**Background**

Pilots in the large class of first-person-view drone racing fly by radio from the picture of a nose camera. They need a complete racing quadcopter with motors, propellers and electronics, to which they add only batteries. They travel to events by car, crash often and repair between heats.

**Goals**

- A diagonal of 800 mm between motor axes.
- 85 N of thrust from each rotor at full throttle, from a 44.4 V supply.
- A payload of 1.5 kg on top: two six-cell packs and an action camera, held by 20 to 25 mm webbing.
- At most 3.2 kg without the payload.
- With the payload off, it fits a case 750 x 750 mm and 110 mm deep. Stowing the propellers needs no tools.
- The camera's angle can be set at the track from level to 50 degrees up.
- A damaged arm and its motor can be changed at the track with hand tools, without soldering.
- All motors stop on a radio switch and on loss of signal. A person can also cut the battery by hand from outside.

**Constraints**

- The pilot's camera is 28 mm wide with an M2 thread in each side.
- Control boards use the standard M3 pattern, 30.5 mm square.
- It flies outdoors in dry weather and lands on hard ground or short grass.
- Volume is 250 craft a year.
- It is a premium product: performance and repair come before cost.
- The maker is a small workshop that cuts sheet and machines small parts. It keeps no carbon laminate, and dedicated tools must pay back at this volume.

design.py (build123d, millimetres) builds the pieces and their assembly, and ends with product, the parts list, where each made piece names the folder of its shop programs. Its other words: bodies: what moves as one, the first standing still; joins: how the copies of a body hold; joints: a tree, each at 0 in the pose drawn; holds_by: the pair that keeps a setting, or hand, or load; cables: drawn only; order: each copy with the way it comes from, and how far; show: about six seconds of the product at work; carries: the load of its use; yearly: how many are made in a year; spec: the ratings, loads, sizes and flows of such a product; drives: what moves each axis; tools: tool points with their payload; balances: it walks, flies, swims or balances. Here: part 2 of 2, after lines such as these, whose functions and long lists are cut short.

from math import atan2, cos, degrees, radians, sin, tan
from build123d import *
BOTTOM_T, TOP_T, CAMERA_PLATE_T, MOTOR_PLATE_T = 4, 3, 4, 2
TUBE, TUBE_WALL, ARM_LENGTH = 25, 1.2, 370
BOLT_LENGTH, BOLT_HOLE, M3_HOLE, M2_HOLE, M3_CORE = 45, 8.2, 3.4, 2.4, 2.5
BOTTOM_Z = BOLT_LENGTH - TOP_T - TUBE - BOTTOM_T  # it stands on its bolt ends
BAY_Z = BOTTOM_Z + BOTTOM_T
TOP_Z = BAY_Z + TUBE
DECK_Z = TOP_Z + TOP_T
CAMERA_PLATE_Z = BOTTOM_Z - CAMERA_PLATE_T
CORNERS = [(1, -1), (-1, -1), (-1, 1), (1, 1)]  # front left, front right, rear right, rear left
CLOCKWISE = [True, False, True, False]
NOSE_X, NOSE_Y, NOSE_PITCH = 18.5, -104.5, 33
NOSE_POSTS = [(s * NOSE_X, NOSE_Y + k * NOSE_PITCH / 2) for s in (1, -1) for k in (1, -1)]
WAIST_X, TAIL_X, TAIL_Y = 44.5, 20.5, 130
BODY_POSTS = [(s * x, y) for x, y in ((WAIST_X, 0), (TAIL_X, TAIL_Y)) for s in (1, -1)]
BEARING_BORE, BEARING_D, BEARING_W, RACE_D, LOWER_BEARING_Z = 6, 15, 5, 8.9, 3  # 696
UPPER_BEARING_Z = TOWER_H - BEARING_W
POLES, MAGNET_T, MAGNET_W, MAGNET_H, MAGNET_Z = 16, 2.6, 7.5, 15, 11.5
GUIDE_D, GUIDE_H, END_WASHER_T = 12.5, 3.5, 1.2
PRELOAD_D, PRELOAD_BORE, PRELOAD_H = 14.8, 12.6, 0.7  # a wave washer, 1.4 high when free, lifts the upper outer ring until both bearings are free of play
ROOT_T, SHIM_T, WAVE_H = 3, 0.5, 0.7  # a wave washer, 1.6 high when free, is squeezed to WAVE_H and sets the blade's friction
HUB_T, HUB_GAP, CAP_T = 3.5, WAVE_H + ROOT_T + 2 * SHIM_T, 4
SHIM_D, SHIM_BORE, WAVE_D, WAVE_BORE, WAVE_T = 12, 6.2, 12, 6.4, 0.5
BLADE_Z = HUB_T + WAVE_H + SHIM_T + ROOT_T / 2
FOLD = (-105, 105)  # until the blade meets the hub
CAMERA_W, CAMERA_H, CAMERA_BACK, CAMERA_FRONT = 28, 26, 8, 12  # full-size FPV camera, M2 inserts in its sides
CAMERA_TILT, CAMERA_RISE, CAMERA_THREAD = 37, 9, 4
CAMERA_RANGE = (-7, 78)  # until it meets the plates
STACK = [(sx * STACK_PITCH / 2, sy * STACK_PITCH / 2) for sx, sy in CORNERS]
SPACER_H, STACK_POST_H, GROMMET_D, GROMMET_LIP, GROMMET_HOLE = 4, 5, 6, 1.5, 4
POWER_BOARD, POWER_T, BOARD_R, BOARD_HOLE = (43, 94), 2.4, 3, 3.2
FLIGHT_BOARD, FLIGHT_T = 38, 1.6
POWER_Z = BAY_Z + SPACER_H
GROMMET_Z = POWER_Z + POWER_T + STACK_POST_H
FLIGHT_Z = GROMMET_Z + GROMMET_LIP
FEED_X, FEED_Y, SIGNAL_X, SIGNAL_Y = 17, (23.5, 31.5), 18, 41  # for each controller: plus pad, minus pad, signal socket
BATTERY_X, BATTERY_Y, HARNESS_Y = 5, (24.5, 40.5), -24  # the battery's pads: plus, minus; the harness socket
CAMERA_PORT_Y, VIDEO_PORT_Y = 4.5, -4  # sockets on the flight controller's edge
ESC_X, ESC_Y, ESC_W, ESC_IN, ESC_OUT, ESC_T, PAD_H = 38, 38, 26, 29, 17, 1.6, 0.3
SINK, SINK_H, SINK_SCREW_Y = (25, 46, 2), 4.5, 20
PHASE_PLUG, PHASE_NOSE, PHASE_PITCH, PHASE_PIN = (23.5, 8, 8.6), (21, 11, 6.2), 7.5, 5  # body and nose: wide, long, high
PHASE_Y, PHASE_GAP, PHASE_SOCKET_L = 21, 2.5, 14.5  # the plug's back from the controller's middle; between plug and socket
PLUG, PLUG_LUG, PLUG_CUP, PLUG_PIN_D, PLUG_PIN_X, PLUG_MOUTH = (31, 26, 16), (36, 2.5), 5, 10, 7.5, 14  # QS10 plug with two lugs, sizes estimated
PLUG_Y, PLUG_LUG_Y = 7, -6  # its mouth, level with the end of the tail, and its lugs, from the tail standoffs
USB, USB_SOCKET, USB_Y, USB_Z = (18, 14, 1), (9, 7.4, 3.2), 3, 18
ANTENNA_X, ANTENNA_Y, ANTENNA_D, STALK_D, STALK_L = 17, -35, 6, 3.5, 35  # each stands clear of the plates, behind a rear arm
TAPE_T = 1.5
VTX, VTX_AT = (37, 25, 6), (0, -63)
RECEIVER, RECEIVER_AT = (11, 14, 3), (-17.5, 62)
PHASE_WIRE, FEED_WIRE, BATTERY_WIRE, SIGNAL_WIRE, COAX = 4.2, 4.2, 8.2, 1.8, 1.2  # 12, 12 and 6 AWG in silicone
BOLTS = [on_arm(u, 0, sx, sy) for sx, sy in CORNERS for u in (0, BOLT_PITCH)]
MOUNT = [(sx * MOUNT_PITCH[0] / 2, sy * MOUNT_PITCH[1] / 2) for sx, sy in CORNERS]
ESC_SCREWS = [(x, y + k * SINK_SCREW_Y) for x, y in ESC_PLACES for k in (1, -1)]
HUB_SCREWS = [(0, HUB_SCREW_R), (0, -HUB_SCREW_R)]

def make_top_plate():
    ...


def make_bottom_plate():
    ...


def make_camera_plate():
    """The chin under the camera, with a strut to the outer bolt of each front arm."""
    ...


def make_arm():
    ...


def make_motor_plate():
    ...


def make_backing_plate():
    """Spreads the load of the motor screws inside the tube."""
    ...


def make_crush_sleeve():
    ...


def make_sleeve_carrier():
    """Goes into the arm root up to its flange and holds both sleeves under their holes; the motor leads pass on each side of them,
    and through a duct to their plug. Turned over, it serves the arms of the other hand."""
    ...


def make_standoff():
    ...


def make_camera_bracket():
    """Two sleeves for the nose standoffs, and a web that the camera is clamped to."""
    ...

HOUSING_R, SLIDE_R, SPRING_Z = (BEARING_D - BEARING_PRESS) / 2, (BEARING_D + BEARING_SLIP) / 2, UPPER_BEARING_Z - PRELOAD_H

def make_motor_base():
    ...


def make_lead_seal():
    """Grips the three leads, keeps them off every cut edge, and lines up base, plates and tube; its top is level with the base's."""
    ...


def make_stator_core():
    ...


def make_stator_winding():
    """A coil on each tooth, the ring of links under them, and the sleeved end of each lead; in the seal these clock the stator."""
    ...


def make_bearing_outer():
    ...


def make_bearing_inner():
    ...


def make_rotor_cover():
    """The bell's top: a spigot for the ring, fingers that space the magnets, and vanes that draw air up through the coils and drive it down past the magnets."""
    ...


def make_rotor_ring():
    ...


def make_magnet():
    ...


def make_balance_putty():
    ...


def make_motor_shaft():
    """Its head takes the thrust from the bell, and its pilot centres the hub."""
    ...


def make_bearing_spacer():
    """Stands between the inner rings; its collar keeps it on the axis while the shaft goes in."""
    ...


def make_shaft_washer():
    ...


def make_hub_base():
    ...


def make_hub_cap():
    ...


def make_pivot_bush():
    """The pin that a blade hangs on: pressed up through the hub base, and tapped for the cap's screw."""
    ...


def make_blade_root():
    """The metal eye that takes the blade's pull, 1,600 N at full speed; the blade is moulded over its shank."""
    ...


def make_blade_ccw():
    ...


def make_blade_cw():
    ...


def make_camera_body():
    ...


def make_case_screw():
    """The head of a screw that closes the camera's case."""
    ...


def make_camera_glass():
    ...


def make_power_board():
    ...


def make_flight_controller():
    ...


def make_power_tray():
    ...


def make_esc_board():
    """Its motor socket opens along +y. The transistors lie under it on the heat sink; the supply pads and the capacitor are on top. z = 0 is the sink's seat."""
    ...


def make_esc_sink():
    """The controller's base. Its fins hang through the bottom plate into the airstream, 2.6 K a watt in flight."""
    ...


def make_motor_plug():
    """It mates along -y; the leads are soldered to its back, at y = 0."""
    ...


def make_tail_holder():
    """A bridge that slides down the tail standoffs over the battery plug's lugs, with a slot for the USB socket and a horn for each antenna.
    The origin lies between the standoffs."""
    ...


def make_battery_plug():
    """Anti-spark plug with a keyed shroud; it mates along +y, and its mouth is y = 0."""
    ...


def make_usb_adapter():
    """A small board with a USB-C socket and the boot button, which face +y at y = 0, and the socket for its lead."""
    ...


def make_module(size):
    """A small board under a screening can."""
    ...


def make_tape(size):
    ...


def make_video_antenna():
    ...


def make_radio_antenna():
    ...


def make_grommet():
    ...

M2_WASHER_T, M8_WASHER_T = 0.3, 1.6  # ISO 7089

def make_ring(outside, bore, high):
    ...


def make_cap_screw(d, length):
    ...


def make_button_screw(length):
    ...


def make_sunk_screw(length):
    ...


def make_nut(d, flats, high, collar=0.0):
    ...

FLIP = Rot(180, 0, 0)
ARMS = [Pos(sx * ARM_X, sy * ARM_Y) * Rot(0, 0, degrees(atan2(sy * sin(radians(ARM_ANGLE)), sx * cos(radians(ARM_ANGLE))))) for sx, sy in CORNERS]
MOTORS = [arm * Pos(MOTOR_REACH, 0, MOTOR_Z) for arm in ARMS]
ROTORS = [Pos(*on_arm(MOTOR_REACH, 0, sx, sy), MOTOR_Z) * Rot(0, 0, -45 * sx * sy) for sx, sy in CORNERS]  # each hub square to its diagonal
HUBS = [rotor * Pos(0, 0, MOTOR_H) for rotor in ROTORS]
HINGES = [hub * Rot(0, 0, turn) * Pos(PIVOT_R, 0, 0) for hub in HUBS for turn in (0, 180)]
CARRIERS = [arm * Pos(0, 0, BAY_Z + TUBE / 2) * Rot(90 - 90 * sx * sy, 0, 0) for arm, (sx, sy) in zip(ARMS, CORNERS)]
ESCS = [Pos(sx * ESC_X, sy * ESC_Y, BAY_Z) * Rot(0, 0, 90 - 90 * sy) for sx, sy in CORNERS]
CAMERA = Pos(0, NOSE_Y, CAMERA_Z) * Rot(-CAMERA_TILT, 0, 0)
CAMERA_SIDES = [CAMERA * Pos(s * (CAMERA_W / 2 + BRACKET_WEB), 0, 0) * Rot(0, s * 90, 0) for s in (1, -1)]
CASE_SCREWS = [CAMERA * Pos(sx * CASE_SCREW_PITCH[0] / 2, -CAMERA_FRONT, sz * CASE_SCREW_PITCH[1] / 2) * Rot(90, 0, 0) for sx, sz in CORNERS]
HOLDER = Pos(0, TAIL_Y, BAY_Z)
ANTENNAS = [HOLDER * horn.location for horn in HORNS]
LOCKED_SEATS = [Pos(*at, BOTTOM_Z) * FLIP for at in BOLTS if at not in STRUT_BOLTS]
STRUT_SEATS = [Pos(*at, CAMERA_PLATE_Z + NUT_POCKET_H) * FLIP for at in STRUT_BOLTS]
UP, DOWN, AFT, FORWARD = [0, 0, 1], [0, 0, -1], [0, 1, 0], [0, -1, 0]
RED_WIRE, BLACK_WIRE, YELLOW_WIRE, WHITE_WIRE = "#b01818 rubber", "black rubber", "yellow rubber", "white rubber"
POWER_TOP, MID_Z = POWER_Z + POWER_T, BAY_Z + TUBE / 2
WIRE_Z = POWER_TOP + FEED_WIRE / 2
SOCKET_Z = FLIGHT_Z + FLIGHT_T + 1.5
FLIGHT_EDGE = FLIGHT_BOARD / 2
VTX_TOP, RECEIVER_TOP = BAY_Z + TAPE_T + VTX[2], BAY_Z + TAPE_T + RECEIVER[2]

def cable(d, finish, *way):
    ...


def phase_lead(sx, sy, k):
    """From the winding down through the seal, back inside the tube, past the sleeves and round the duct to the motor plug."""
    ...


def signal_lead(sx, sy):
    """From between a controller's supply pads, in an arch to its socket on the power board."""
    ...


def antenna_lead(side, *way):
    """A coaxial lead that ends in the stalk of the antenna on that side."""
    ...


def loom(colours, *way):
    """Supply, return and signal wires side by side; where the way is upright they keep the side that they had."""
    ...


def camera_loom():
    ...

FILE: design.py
# Supply rails
#   44.4 V (50.4 V full): two six-cell packs, which ride on the deck as payload, through the anti-spark plug and 6 AWG leads to the power board;
#     12 A in a hover, 170 A at the motors' rated torque, 260 A at full throttle, and 400 A for the tenth of a second in which all four speed up.
#   12 V, 1 A: step-down converter on the power board, for camera and video transmitter.
#   5 V, 1 A: step-down converter on the power board, for flight controller and receiver.  3.3 V, 0.3 A: regulator on the flight controller.
# Loads
#   Each motor: its own controller, which gives it 120 A and takes 100 A at most; three 12 AWG leads inside the arm, which plug in as the arm slides home.
#   Each controller: a 12 AWG pair from the power board, and a three-core signal lead with a keyed plug, which is drawn as one cable
#   The controllers sense the rotor's angle and the current, and brake; there are no encoders and no mechanical brakes.
#   Flight controller: ten wires from the power board, with both low rails, pack voltage, four throttle lines and telemetry. The gyroscope is on it.
#   Camera, video transmitter, receiver, USB socket in the tail: wires to a keyed socket each on the flight controller, no two of one size; a coaxial lead to each antenna.
# Protection: a 2 A fuse before both converters. The controllers stop braking at 55 V; the surge clamp holds 87 V at 57 A, and all parts on the rail bear 100 V.
#   As on all racers the motors' rail has no fuse; the controllers limit its current, and the pilot sees the pack's voltage in the video.
#   The flight controller adds up the current that they report, and after a burst brings it back to the battery plug's 180 A.
# Stop: the radio's arming switch, or loss of signal, stops all four motors; pulling the battery plug, at the end of the tail, cuts every rail.
CABLES = [
    *[phase_lead(sx, sy, k) for sx, sy in CORNERS for k in range(3)],
    *[cable(FEED_WIRE, colour, ((sx * (FEED_X - 2), sy * y, WIRE_Z), (sx, 0, 0)), ((sx * (ESC_X + 2), sy * y, WIRE_Z), (sx, 0, 0)))
      for sx, sy in CORNERS for y, colour in zip(FEED_Y, (RED_WIRE, BLACK_WIRE))],
    *[signal_lead(sx, sy) for sx, sy in CORNERS],
    *[cable(BATTERY_WIRE, colour, ((s * PLUG_PIN_X, TAIL_Y + PLUG_Y - PLUG[1] - PLUG_CUP, BAY_Z + PLUG[2] / 2), FORWARD),
            *[((s * BATTERY_X, y, POWER_TOP + BATTERY_WIRE / 2), FORWARD) for y in (POWER_BOARD[1] / 2, pad_y - 2)])
      for s, pad_y, colour in zip((1, -1), BATTERY_Y, (RED_WIRE, BLACK_WIRE))],
    *loom([BLACK_WIRE, RED_WIRE, RED_WIRE, BLACK_WIRE, YELLOW_WIRE, *[WHITE_WIRE] * 5],
          ((0, -FLIGHT_EDGE, SOCKET_Z), FORWARD), ((0, HARNESS_Y, SOCKET_Z - 5), DOWN), ((0, HARNESS_Y, POWER_TOP + 1), DOWN)),
    *camera_loom(),
    *loom([RED_WIRE, BLACK_WIRE, YELLOW_WIRE, WHITE_WIRE], ((-FLIGHT_EDGE, VIDEO_PORT_Y, SOCKET_Z), (-1, 0, 0)), ((-FLIGHT_EDGE - 4.2, VIDEO_PORT_Y - 4.2, SOCKET_Z), FORWARD),
          ((-FLIGHT_EDGE - 3, -FLIGHT_EDGE, SOCKET_Z), (0.2, -1, 0)), ((-14, VTX_AT[1] + 14, VTX_TOP + 7), FORWARD), ((-14, VTX_AT[1] + 7, VTX_TOP), DOWN)),
    *loom([RED_WIRE, BLACK_WIRE, YELLOW_WIRE, WHITE_WIRE], ((0, FLIGHT_EDGE, SOCKET_Z), AFT), ((RECEIVER_AT[0], RECEIVER_AT[1] - 11, SOCKET_Z), AFT),
          ((RECEIVER_AT[0], RECEIVER_AT[1] - 4, SOCKET_Z - 7), DOWN), ((RECEIVER_AT[0], RECEIVER_AT[1] - 4, RECEIVER_TOP), DOWN)),
    *loom([RED_WIRE, WHITE_WIRE, WHITE_WIRE, BLACK_WIRE, YELLOW_WIRE, RED_WIRE], ((FLIGHT_EDGE, 0, SOCKET_Z), (1, 0, 0)), ((FLIGHT_EDGE + 6.5, 7, SOCKET_Z + 3.5), (0, 1, 0.5)),
          ((FLIGHT_EDGE - 3, 25, TOP_Z - 3), (-0.8, 1, 0)), ((0, 65, TOP_Z - 3), AFT), ((0, TAIL_Y + USB_Y - USB[1], BAY_Z + USB_Z + USB[2] + 1.5), AFT)),
    antenna_lead(1, ((14, VTX_AT[1] + 6, VTX_TOP), UP), ((14, VTX_AT[1] + 18, SOCKET_Z + 3), AFT), ((8, -FLIGHT_EDGE, SOCKET_Z + 3), AFT), ((8, FLIGHT_EDGE, SOCKET_Z + 3), AFT),
                 ((ANTENNA_X - 2, 60, MID_Z), (0, 1, -0.4))),
    antenna_lead(-1, ((RECEIVER_AT[0], RECEIVER_AT[1] + 3, RECEIVER_TOP), UP), ((RECEIVER_AT[0], RECEIVER_AT[1] + 8, RECEIVER_TOP + 5), AFT)),
]

# ================================================================ product
AXES = ["front left", "front right", "rear right", "rear left"]
FOUR, EIGHT = range(1, 5), range(1, 9)
BLADES = ["Blade CW-1", "Blade CW-2", "Blade CCW-1", "Blade CCW-2", "Blade CW-3", "Blade CW-4", "Blade CCW-3", "Blade CCW-4"]
CARBON = "phenolic laminate"
PLATE_LOOK, TUBE_LOOK, BLACK_PAINT = "#5e5e5c plastic", "#3a3634 plastic", "#0e0e10 paint"
BLACK, RED = "#0e0e10 anodised", "#d8403c anodised"
MOTOR_RPM, MOTOR_RATED, MOTOR_PEAK = 12000, 1.3, 3.5  # the controllers' speed limit; 0.029 N m an ampere, at 45 A and at 120 A
THRUST = 85


def each(name, count, group=1):
    """The copies of a piece that belong to one group, at so many a group."""
    return [f"{name}-{(group - 1) * count + k}" for k in range(1, count + 1)]


def put(copies, way=None, travel=50):
    step = {"put": [copies] if isinstance(copies, str) else copies}
    return {**step, "from": list(way), "travel": travel} if way else step


def made(folder, material, finish):
    return {"folder": folder, "material": material, "finish": finish}


def bought(name, material, finish, grams, **more):
    return {"bought": name, "material": material, "finish": finish, "grams": grams, **more}


def thread(d, pitch, start, end):
    return {"male": False, "d": d, "pitch": pitch, "from": list(start), "to": list(end)}


def arm_steps(n):
    outward, toward_waist = list(ARMS[n - 1].x_axis.direction), [0, -CORNERS[n - 1][1], 0]
    lower, upper = (list(rings) for rings in zip(each("Bearing outer ring", 2, n), each("Bearing inner ring", 2, n)))
    return [
        {"group": f"rotor {n}", "steps": [  # the finished bell is spun on a balancing machine, and trimmed with putty to grade G6.3 at full speed
            put(f"Rotor cover-{n}"), put(f"Motor shaft-{n}", UP), put(f"Rotor ring-{n}", DOWN), put(each("Magnet", POLES, n), DOWN), put(f"Balance putty-{n}", DOWN)]},
        {"group": f"motor {n}", "steps": [
            put(f"Motor base-{n}"), put(lower, DOWN), put(f"Lead seal-{n}", DOWN), put([f"Stator core-{n}", f"Stator winding-{n}"], UP),
            put(f"Bearing spacer-{n}", UP), put(f"Preload washer-{n}", UP), put(upper, UP), put(f"@rotor {n}", UP), put(f"Shaft washer-{n}", DOWN), put(f"Shaft screw-{n}", DOWN)]},
        {"group": f"insert {n}", "steps": [put(f"Sleeve carrier-{n}"), put(each("Crush sleeve", 2, n), UP)]},
        {"group": f"arm {n}", "steps": [  # both plates are bonded to the tube first, drawn up by screws; the leads are threaded on the way, and soldered to the plug last
            put(f"Arm-{n}"), put(f"Backing plate-{n}", outward, 100), put(f"Motor plate-{n}", UP), put(f"@motor {n}", UP), put(each("Motor screw", 4, n), DOWN),
            put(f"@insert {n}", [-v for v in outward], 90), put(f"Motor plug-{n}", toward_waist, 25)]},
    ]


def slide_arm_in(n):
    """An arm slides between the plates, and its last move plugs its motor in; it comes out again with its own two bolts."""
    return {"put": [f"@arm {n}"], "path": [[0, CORNERS[n - 1][1] * (PHASE_NOSE[1] + 1), 0], list(ARMS[n - 1].x_axis.direction * 140)]}


def propeller_steps(n):
    washers, pair = each("Blade washer", 4, n), (2 * n - 1, 2 * n)
    return [
        *[{"group": f"blade {k}", "steps": [put(f"Blade root-{k}"), put(BLADES[k - 1], HINGES[k - 1].x_axis.direction)]} for k in pair],
        {"group": f"propeller {n}", "steps": [  # the two blades are a matched pair
            put(f"Hub base-{n}"), put(each("Pivot bush", 2, n), DOWN), put(each("Friction washer", 2, n), UP), put(washers[::2], UP),
            *[put(f"@blade {k}", UP) for k in pair], put(washers[1::2], UP), put(f"Hub cap-{n}", UP), put(each("Pivot screw", 2, n), UP)]},
        put(f"@propeller {n}", UP), put(each("Hub screw", 2, n), UP),
    ]


def rotor_copies(n):
    parts = {"Rotor cover": 1, "Rotor ring": 1, "Magnet": POLES, "Balance putty": 1, "Motor shaft": 1, "Bearing inner ring": 2, "Bearing spacer": 1, "Shaft washer": 1,
             "Shaft screw": 1, "Hub base": 1, "Hub cap": 1, "Hub screw": 2, "Pivot screw": 2, "Pivot bush": 2, "Friction washer": 2, "Blade washer": 4}
    return [copy for name, count in parts.items() for copy in each(name, count, n)]


STATOR = "wound stator 5215, 18 slots, 0.2 mm laminations, class H, 330 rpm/V, 120 A peak, with 12 AWG leads"
CONTROLLER = "brushless speed controller 12S 120 A with 100 V transistors, 330 uF 100 V capacitor, insulated heat sink, motor socket and current telemetry"
FPV_CAMERA = "FPV camera 28 mm, 12 V 1 W"
CAMERA_UNIT = ["Camera body-1", "Camera glass-1", *each("Camera case screw", 4)]

product = {
    "name": "800 mm X-Class racing quadcopter",
    "yearly": 250,
    "pieces": {
        "Bottom plate": made("bottom_plate", CARBON, TUBE_LOOK),
        "Top plate": made("top_plate", CARBON, PLATE_LOOK),
        "Camera plate": made("camera_plate", CARBON, TUBE_LOOK),
        "Arm": made("arm", CARBON, TUBE_LOOK),
        "Motor plate": made("motor_plate", CARBON, TUBE_LOOK),
        "Backing plate": made("backing_plate", CARBON, TUBE_LOOK),
        "Crush sleeve": made("crush_sleeve", "aluminium 6061-T6", "aluminium"),
        "Sleeve carrier": made("sleeve_carrier", "PA12", "black plastic"),
        "Standoff": made("standoff", "aluminium 6061-T6", BLACK),
        "Camera bracket": made("camera_bracket", "PETG", "#9c1c20 plastic"),
        "Power tray": made("power_tray", "ASA", "black plastic"),
        "Tail holder": made("tail_holder", "PA12", "black plastic"),
        "Motor base": made("motor_base", "aluminium 6061-T6", BLACK),
        "Rotor cover": made("rotor_cover", "aluminium 7075-T6", BLACK),
        "Rotor ring": made("rotor_ring", "structural steel S355", BLACK_PAINT),
        "Motor shaft": made("motor_shaft", "stainless steel 420", "stainless steel"),
        "Bearing spacer": made("bearing_spacer", "aluminium 6061-T6", "aluminium"),
        "Shaft washer": made("shaft_washer", "stainless steel 303", "stainless steel"),
        "Hub base": made("hub_base", "aluminium 7075-T6", RED),
        "Hub cap": made("hub_cap", "aluminium 7075-T6", RED),
        "Pivot bush": made("pivot_bush", "stainless steel 303", "stainless steel"),
        "Blade root": made("blade_root", "aluminium 7075-T6", "#6c6d68 anodised"),
        "Blade CW": made("blade_cw", "PA6-GF30", "#85867e plastic"),
        "Blade CCW": made("blade_ccw", "PA6-GF30", "#85867e plastic"),
        "Power board": made("power_board", "FR4", "black plastic"),
        "Flight controller": made("flight_controller", "FR4", "black plastic"),
        "Stator core": bought(STATOR, "electrical steel M270-35A", "#3f7a3c paint", 143),
        "Stator winding": bought(STATOR, "copper", "copper", 48),
        "Magnet": bought("neodymium arc magnet N48SH 15 x 7.5 x 2.6", "neodymium", "nickel", 2.2),
        "Balance putty": bought("two-part balancing putty", "epoxy", "blue plastic", 0.05),
        "Lead seal": bought("silicone gland insert 13 x 12 with three 4.2 mm holes", "silicone", "black rubber", 1.3),
        "Preload washer": bought("wave spring washer 14.8 x 12.6 x 0.2, 1.4 high when free, 20 N at 0.7", "spring steel", "blackened steel", 0.08),
        "Bearing outer ring": {"bought": "BEARING 696"},
        "Bearing inner ring": {"bought": "BEARING 696"},
        "ESC board": bought(CONTROLLER, "FR4", "black plastic", 26),
        "ESC heat sink": bought(CONTROLLER, "aluminium 6063-T6", BLACK, 13, threads=[thread(3, 0.5, (0, y, 0), (0, y, SINK_H)) for y in (SINK_SCREW_Y, -SINK_SCREW_Y)]),
        "Motor plug": bought("keyed three-pole motor plug with 5 mm contacts, 70 A, 150 A in bursts", "PA6", "black plastic", 5),
        "Camera body": bought(FPV_CAMERA, "ABS", "#1c1e1c plastic", 13,
                              threads=[thread(2, 0.4, (s * CAMERA_W / 2, 0, 0), (s * (CAMERA_W / 2 - CAMERA_THREAD - 1), 0, 0)) for s in (1, -1)]),
        "Camera glass": bought(FPV_CAMERA, "glass", "#c8c8e6 plastic", 1),
        "Camera case screw": bought(FPV_CAMERA, "steel", "steel", 0.04),
        "USB adapter": bought("USB-C adapter board with boot button, 5 V", "FR4", "nickel", 1.5),
        "Video transmitter": bought("video transmitter 5.8 GHz 800 mW, 12 V 5 W", "FR4", "nickel", 9),
        "Radio receiver": bought("radio receiver 2.4 GHz with failsafe, 5 V 0.5 W", "FR4", "black plastic", 1),
        "Video antenna": bought("sleeve dipole antenna 5.8 GHz on a 35 mm stalk", "ABS", "black plastic", 2.5),
        "Radio antenna": bought("sleeve dipole antenna 2.4 GHz on a 35 mm stalk", "ABS", "black plastic", 3.5),
        "Transmitter tape": bought("double-sided foam tape 1.5 mm", "foam", "grey foam", 0.5),
        "Receiver tape": bought("double-sided foam tape 1.5 mm thick", "foam", "grey foam", 0.1),
        "Battery plug": bought("QS10 anti-spark panel plug, 180 A, 400 A in bursts", "PA6", "black plastic", 30),
        "Grommet": bought("silicone damping grommet M3 for a 4 mm hole", "silicone", "blue rubber", 0.1),
        "Stack post": bought("nylon hexagon post M3 x 5", "PA6", "black plastic", 0.12, threads=[thread(3, 0.5, (0, 0, 0), (0, 0, STACK_POST_H))]),
        "Blade washer": bought("PTFE-faced steel thrust washer 12 x 6.2 x 0.5", "stainless steel 304", "grey plastic", 0.25),
        "Friction washer": {"bought": "DIN137 M6", "finish": "blackened steel"},
        "Arm bolt": {"bought": "ISO4762 M8x45", "finish": "stainless steel"},  # tightened to 5 N m only, which laminate and sleeves bear; the nuts are locked
        "Arm washer": {"bought": "ISO7089 M8", "finish": "blackened steel"},
        "Arm locknut": bought("DIN 985 M8 low nylon-insert nut", "steel", "blackened steel", 5, threads=[thread(8, 1.25, (0, 0, 0), (0, 0, 6.4))]),
        "Strut nut": {"bought": "ISO4032 M8 with thread lock", "finish": "blackened steel"},
        "Nose screw": {"bought": "ISO7380 M3x8 with thread lock", "finish": "steel"},
        "Deck screw": {"bought": "ISO7380 M3x8 with thread lock", "finish": "stainless steel"},
        "Chin screw": {"bought": "ISO7380 M3x14 with thread lock"},
        "Belly screw": {"bought": "ISO7380 M3x10 with thread lock"},
        "Camera screw": {"bought": "ISO4762 M2x8 with nylon patch", "finish": "blackened steel"},
        "Camera washer": {"bought": "ISO7089 M2", "finish": "blackened steel"},
        "Motor screw": {"bought": "ISO4762 M3x10 with thread lock"},
        "Shaft screw": {"bought": "ISO7380 M3x6 with thread lock"},
        "Hub screw": {"bought": "ISO7380 M3x8 with thread lock", "finish": "#701818 paint"},
        "Pivot screw": {"bought": "ISO10642 M3x8 with thread lock", "finish": RED},
        "Stack screw": {"bought": "ISO7380 M3x25"},
        "Stack nut": {"bought": "ISO10511 M3"},
        "ESC screw": {"bought": "ISO7380 M3x8 with thread lock"},
    },
    "bodies": {
        "frame": ["Bottom plate-1"],
        "camera": [*CAMERA_UNIT, *each("Camera screw", 2), *each("Camera washer", 2)],
        **{f"rotor {n}": rotor_copies(n) for n in FOUR},
        **{f"blade {n}": [f"Blade root-{n}", BLADES[n - 1]] for n in EIGHT},
    },
    "joins": [
        *[[f"Stator core-{n}", f"Motor base-{n}", "glue"] for n in FOUR],
        *[[ring, f"Motor base-{n}", join] for n in FOUR for ring, join in zip(each("Bearing outer ring", 2, n), ("press", "glue"))],
        *[[f"Motor shaft-{n}", f"Rotor cover-{n}", "press"] for n in FOUR],
        *[[f"Rotor ring-{n}", f"Rotor cover-{n}", "press"] for n in FOUR],  # bonded too, along with the magnets
        *[[magnet, f"Rotor ring-{n}", "glue"] for n in FOUR for magnet in each("Magnet", POLES, n)],
        *[[f"Balance putty-{n}", f"Rotor ring-{n}", "glue"] for n in FOUR],
        *[[f"Lead seal-{n}", f"Motor base-{n}", "glue"] for n in FOUR],  # with silicone, as are the leads in it
        *[[f"{name}-{n}", f"Arm-{n}", "glue"] for n in FOUR for name in ("Motor plate", "Backing plate", "Sleeve carrier")],
        *[[sleeve, f"Sleeve carrier-{n}", "glue"] for n in FOUR for sleeve in each("Crush sleeve", 2, n)],
        *[[f"Motor plug-{n}", f"Sleeve carrier-{n}", "snap"] for n in FOUR],
        *[[bush, f"Hub base-{n}", "press"] for n in FOUR for bush in each("Pivot bush", 2, n)],
        *[[BLADES[n - 1], f"Blade root-{n}", "overmould"] for n in EIGHT],
        *[[f"{name}-1", "Tail holder-1", "glue"] for name in ("Video antenna", "Radio antenna", "USB adapter")],
        *[[tape, other, "glue"] for tape, unit in (("Transmitter tape-1", "Video transmitter-1"), ("Receiver tape-1", "Radio receiver-1")) for other in (unit, "Bottom plate-1")],
    ],
    "joints": [
        *[{"name": f"{AXES[n - 1]} rotor", "type": "hinge", "on": "frame", "moves": f"rotor {n}", "at": list(ROTORS[n - 1].position), "axis": DOWN if CLOCKWISE[n - 1] else UP}
          for n in FOUR],
        *[{"name": f"fold {n}", "type": "hinge", "on": f"rotor {(n + 1) // 2}", "moves": f"blade {n}", "at": list((HINGES[n - 1] * Pos(0, 0, BLADE_Z)).position),
           "axis": DOWN if CLOCKWISE[(n - 1) // 2] else UP, "range": list(FOLD), "holds_by": [f"Blade washer-{2 * n - 1}", f"Blade root-{n}"]} for n in EIGHT],
        {"name": "camera tilt", "type": "hinge", "on": "frame", "moves": "camera", "at": list(CAMERA.position), "axis": [-1, 0, 0],
         "range": [tilt - CAMERA_TILT for tilt in CAMERA_RANGE], "holds_by": ["Camera bracket-1", "Camera body-1"]},
    ],
    "drives": [{"joint": f"{AXES[n - 1]} rotor", "by": [f"Stator core-{n}", f"Rotor ring-{n}"], "rated": MOTOR_RATED, "peak": MOTOR_PEAK, "speed": MOTOR_RPM * 6, "brake": False}
               for n in FOUR],
    "tools": [{"on": "Top plate-1", "at": [0, 0, DECK_Z], "payload_kg": 1.5}],  # two six-cell packs and an action camera
    "carries": [{"on": ["Top plate-1"], "newtons": 15}],  # the payload at rest
    "balances": True,
    "cables": CABLES,
    "order": [
        *[step for n in FOUR for step in arm_steps(n)],
        {"group": "flight controller", "steps": [put("Flight controller-1"), put(each("Grommet", 4), UP)]},
        {"group": "tail", "steps": [put("Tail holder-1"), put("USB adapter-1", AFT),
                                    *[put(f"{name} antenna-1", at.z_axis.direction) for name, at in zip(("Video", "Radio"), ANTENNAS)]]},
        {"group": "camera", "steps": [put(CAMERA_UNIT),
                                      *[put(f"{name}-{k}", [way, 0, 0]) for k, way in ((1, 1), (2, -1)) for name in ("Camera bracket", "Camera washer", "Camera screw")]]},
        put("Bottom plate-1"), put("Camera plate-1", DOWN), put(each("Standoff", 8), UP), put(each("Chin screw", 4) + each("Belly screw", 4), DOWN),
        put(each("Stack screw", 4), DOWN), put("Power tray-1", UP),
        # the heavy leads of these are soldered on the bench, and the joints varnished; every lead that is joined in the frame has a plug
        put(["Power board-1", "Battery plug-1", *each("ESC board", 4), *each("ESC heat sink", 4)], UP),
        put(each("Stack post", 4), UP), put(each("ESC screw", 8), DOWN), put("@tail", UP), put("@flight controller", UP), put(each("Stack nut", 4), UP),
        put(["Transmitter tape-1", "Receiver tape-1"], UP), put(["Video transmitter-1", "Radio receiver-1"], UP), put("@camera", UP),
        put("Top plate-1", UP), put(each("Nose screw", 4) + each("Deck screw", 4), UP),
        *[step for n in FOUR for step in (slide_arm_in(n), put(each("Arm bolt", 2, n), UP))],
        put(each("Arm washer", 8), DOWN), put(each("Arm locknut", 6) + each("Strut nut", 2), DOWN),
        *[step for n in FOUR for step in propeller_steps(n)],
    ],
    "show": [
        {"move": {"camera tilt": -CAMERA_TILT, **{f"fold {n}": 90 if n % 2 else -90 for n in EIGHT}}, "seconds": 1},
        {"move": {"camera tilt": 0, **{f"fold {n}": 0 for n in EIGHT}}, "seconds": 1},
        {"move": {f"{axis} rotor": 1800 for axis in AXES}, "seconds": 4, "steady": True},
    ],
    "spec": {
        "grams": 2500,
        "volts": 44.4,
        "mates": [["Bottom plate-1", "holes 30.5"]],
        "loads": [{"on": f"Motor base-{n}", "newtons": THRUST, "way": UP, "at": list(MOTORS[n - 1].position)} for n in FOUR],
    },
}

if __name__ == "__main__":
    arm, motor_plate, backing_plate = make_arm(), make_motor_plate(), make_backing_plate()
    sleeve, carrier, standoff, bracket = make_crush_sleeve(), make_sleeve_carrier(), make_standoff(), make_camera_bracket()
    base, core, winding, outer, inner = make_motor_base(), make_stator_core(), make_stator_winding(), make_bearing_outer(), make_bearing_inner()
    cover, ring, magnet, shaft = make_rotor_cover(), make_rotor_ring(), make_magnet(), make_motor_shaft()
    hub_base, hub_cap, bush, blade_cw, blade_ccw = make_hub_base(), make_hub_cap(), make_pivot_bush(), make_blade_cw(), make_blade_ccw()
    root, putty, seal, motor_plug, bearing_spacer = make_blade_root(), make_balance_putty(), make_lead_seal(), make_motor_plug(), make_bearing_spacer()
    esc_board, esc_sink, grommet, case_screw = make_esc_board(), make_esc_sink(), make_grommet(), make_case_screw()
    bolt, motor_screw, camera_screw, pivot_screw = make_cap_screw(8, BOLT_LENGTH), make_cap_screw(3, 10), make_cap_screw(2, 8), make_sunk_screw(8)
    button = {length: make_button_screw(length) for length in (6, 8, 10, 14, 25)}
    locknut, strut_nut, stack_nut, stack_post = make_nut(8, 13, 8, 1.6), make_nut(8, 13, 6.8), make_nut(3, 5.5, 4, 1.6), make_nut(3, 5.5, STACK_POST_H)
    shim, shaft_washer, camera_washer, arm_washer = make_ring(SHIM_D, SHIM_BORE, SHIM_T), make_shaft_washer(), make_ring(5, 2.2, M2_WASHER_T), make_ring(16, 8.4, M8_WASHER_T)
    friction_washer, preload_washer = make_ring(WAVE_D, WAVE_BORE, WAVE_T), make_ring(PRELOAD_D, PRELOAD_BORE, PRELOAD_H)
    assembly = Compound(children=[
        Pos(0, 0, BOTTOM_Z) * make_bottom_plate(),  # Bottom plate-1
        Pos(0, 0, TOP_Z) * make_top_plate(),  # Top plate-1
        Pos(0, 0, CAMERA_PLATE_Z) * make_camera_plate(),  # Camera plate-1
        *[at * Pos(0, 0, BAY_Z + TUBE / 2) * arm for at in ARMS],  # Arm
        *[at * carrier for at in CARRIERS],  # Sleeve carrier
        *[Pos(x, y, BAY_Z + TUBE_WALL) * sleeve for x, y in BOLTS],  # Crush sleeve
        *[Pos(x, y, DECK_Z) * bolt for x, y in BOLTS],  # Arm bolt
        *[at * arm_washer for at in LOCKED_SEATS + STRUT_SEATS],  # Arm washer
        *[at * Pos(0, 0, M8_WASHER_T) * locknut for at in LOCKED_SEATS],  # Arm locknut
        *[at * Pos(0, 0, M8_WASHER_T) * strut_nut for at in STRUT_SEATS],  # Strut nut
        *[Pos(x, y, BAY_Z) * standoff for x, y in NOSE_POSTS + BODY_POSTS],  # Standoff
        *[Pos(x, y, DECK_Z) * button[8] for x, y in NOSE_POSTS],  # Nose screw
        *[Pos(x, y, DECK_Z) * button[8] for x, y in BODY_POSTS],  # Deck screw
        *[Pos(x, y, CAMERA_PLATE_Z) * FLIP * button[14] for x, y in NOSE_POSTS],  # Chin screw
        *[Pos(x, y, BOTTOM_Z) * FLIP * button[10] for x, y in BODY_POSTS],  # Belly screw
        *[Pos(s * NOSE_X, NOSE_Y, BAY_Z) * Rot(0, 0, 90 - 90 * s) * bracket for s in (1, -1)],  # Camera bracket

        CAMERA * make_camera_body(),  # Camera body-1
        CAMERA * make_camera_glass(),  # Camera glass-1
        *[at * case_screw for at in CASE_SCREWS],  # Camera case screw
        *[at * camera_washer for at in CAMERA_SIDES],  # Camera washer
        *[at * Pos(0, 0, M2_WASHER_T) * camera_screw for at in CAMERA_SIDES],  # Camera screw
        *[at * Pos(0, 0, -MOTOR_PLATE_T) * motor_plate for at in MOTORS],  # Motor plate
        *[at * Pos(0, 0, -2 * MOTOR_PLATE_T - TUBE_WALL) * backing_plate for at in MOTORS],  # Backing plate
        *[at * Pos(x, y, -2 * MOTOR_PLATE_T - TUBE_WALL) * FLIP * motor_screw for at in MOTORS for x, y in MOUNT],  # Motor screw
        *[at * base for at in MOTORS],  # Motor base
        *[at * seal for at in MOTORS],  # Lead seal
        *[at * core for at in MOTORS],  # Stator core
        *[at * winding for at in MOTORS],  # Stator winding
        *[at * Pos(0, 0, z) * outer for at in MOTORS for z in (LOWER_BEARING_Z, UPPER_BEARING_Z)],  # Bearing outer ring
        *[at * Pos(0, 0, z) * inner for at in ROTORS for z in (LOWER_BEARING_Z, UPPER_BEARING_Z)],  # Bearing inner ring
        *[at * Pos(0, 0, SPRING_Z) * preload_washer for at in MOTORS],  # Preload washer
        *[at * Pos(0, 0, LOWER_BEARING_Z + BEARING_W) * bearing_spacer for at in ROTORS],  # Bearing spacer
        *[at * shaft for at in ROTORS],  # Motor shaft
        *[at * Pos(0, 0, LOWER_BEARING_Z) * FLIP * shaft_washer for at in ROTORS],  # Shaft washer
        *[at * Pos(0, 0, LOWER_BEARING_Z - END_WASHER_T) * FLIP * button[6] for at in ROTORS],  # Shaft screw
        *[at * cover for at in ROTORS],  # Rotor cover
        *[at * ring for at in ROTORS],  # Rotor ring
        *[at * Rot(0, 0, k * 360 / POLES) * magnet for at in ROTORS for k in range(POLES)],  # Magnet
        *[at * putty for at in ROTORS],  # Balance putty
        *[at * hub_base for at in HUBS],  # Hub base
        *[at * Pos(0, 0, HUB_T + HUB_GAP) * hub_cap for at in HUBS],  # Hub cap
        *[at * Pos(x, y, HUB_T) * button[8] for at in HUBS for x, y in HUB_SCREWS],  # Hub screw
        *[at * Pos(0, 0, HUB_T + HUB_GAP + CAP_T) * pivot_screw for at in HINGES],  # Pivot screw
        *[at * bush for at in HINGES],  # Pivot bush
        *[at * Pos(0, 0, HUB_T) * friction_washer for at in HINGES],  # Friction washer
        *[at * Pos(0, 0, z) * shim for at in HINGES for z in (HUB_T + WAVE_H, HUB_T + HUB_GAP - SHIM_T)],  # Blade washer
        *[at * Pos(0, 0, BLADE_Z) * root for at in HINGES],  # Blade root
        *[at * Pos(0, 0, BLADE_Z) * blade_cw for k, at in enumerate(HINGES) if CLOCKWISE[k // 2]],  # Blade CW
        *[at * Pos(0, 0, BLADE_Z) * blade_ccw for k, at in enumerate(HINGES) if not CLOCKWISE[k // 2]],  # Blade CCW
        *[Pos(x, y, BOTTOM_Z) * FLIP * button[25] for x, y in STACK],  # Stack screw
        Pos(0, 0, BAY_Z) * make_power_tray(),  # Power tray-1
        Pos(0, 0, POWER_Z) * make_power_board(),  # Power board-1
        *[Pos(x, y, POWER_Z + POWER_T) * stack_post for x, y in STACK],  # Stack post
        *[Pos(x, y, GROMMET_Z) * grommet for x, y in STACK],  # Grommet
        Pos(0, 0, FLIGHT_Z) * make_flight_controller(),  # Flight controller-1
        *[Pos(x, y, FLIGHT_Z + FLIGHT_T + GROMMET_LIP) * stack_nut for x, y in STACK],  # Stack nut
        *[at * esc_board for at in ESCS],  # ESC board
        *[at * esc_sink for at in ESCS],  # ESC heat sink
        *[Pos(x, y, BOTTOM_Z) * FLIP * button[8] for x, y in ESC_SCREWS],  # ESC screw
        *[at * Pos(0, PHASE_Y, TUBE / 2) * motor_plug for at in ESCS],  # Motor plug
        HOLDER * make_tail_holder(),  # Tail holder-1
        HOLDER * Pos(0, PLUG_Y, PLUG[2] / 2) * make_battery_plug(),  # Battery plug-1
        HOLDER * Pos(0, USB_Y, USB_Z) * make_usb_adapter(),  # USB adapter-1
        ANTENNAS[0] * make_video_antenna(),  # Video antenna-1
        ANTENNAS[1] * make_radio_antenna(),  # Radio antenna-1
        Pos(*VTX_AT, BAY_Z) * make_tape(VTX),  # Transmitter tape-1
        Pos(*VTX_AT, BAY_Z + TAPE_T) * make_module(VTX),  # Video transmitter-1
        Pos(*RECEIVER_AT, BAY_Z) * make_tape(RECEIVER),  # Receiver tape-1
        Pos(*RECEIVER_AT, BAY_Z + TAPE_T) * make_module(RECEIVER),  # Radio receiver-1
    ])
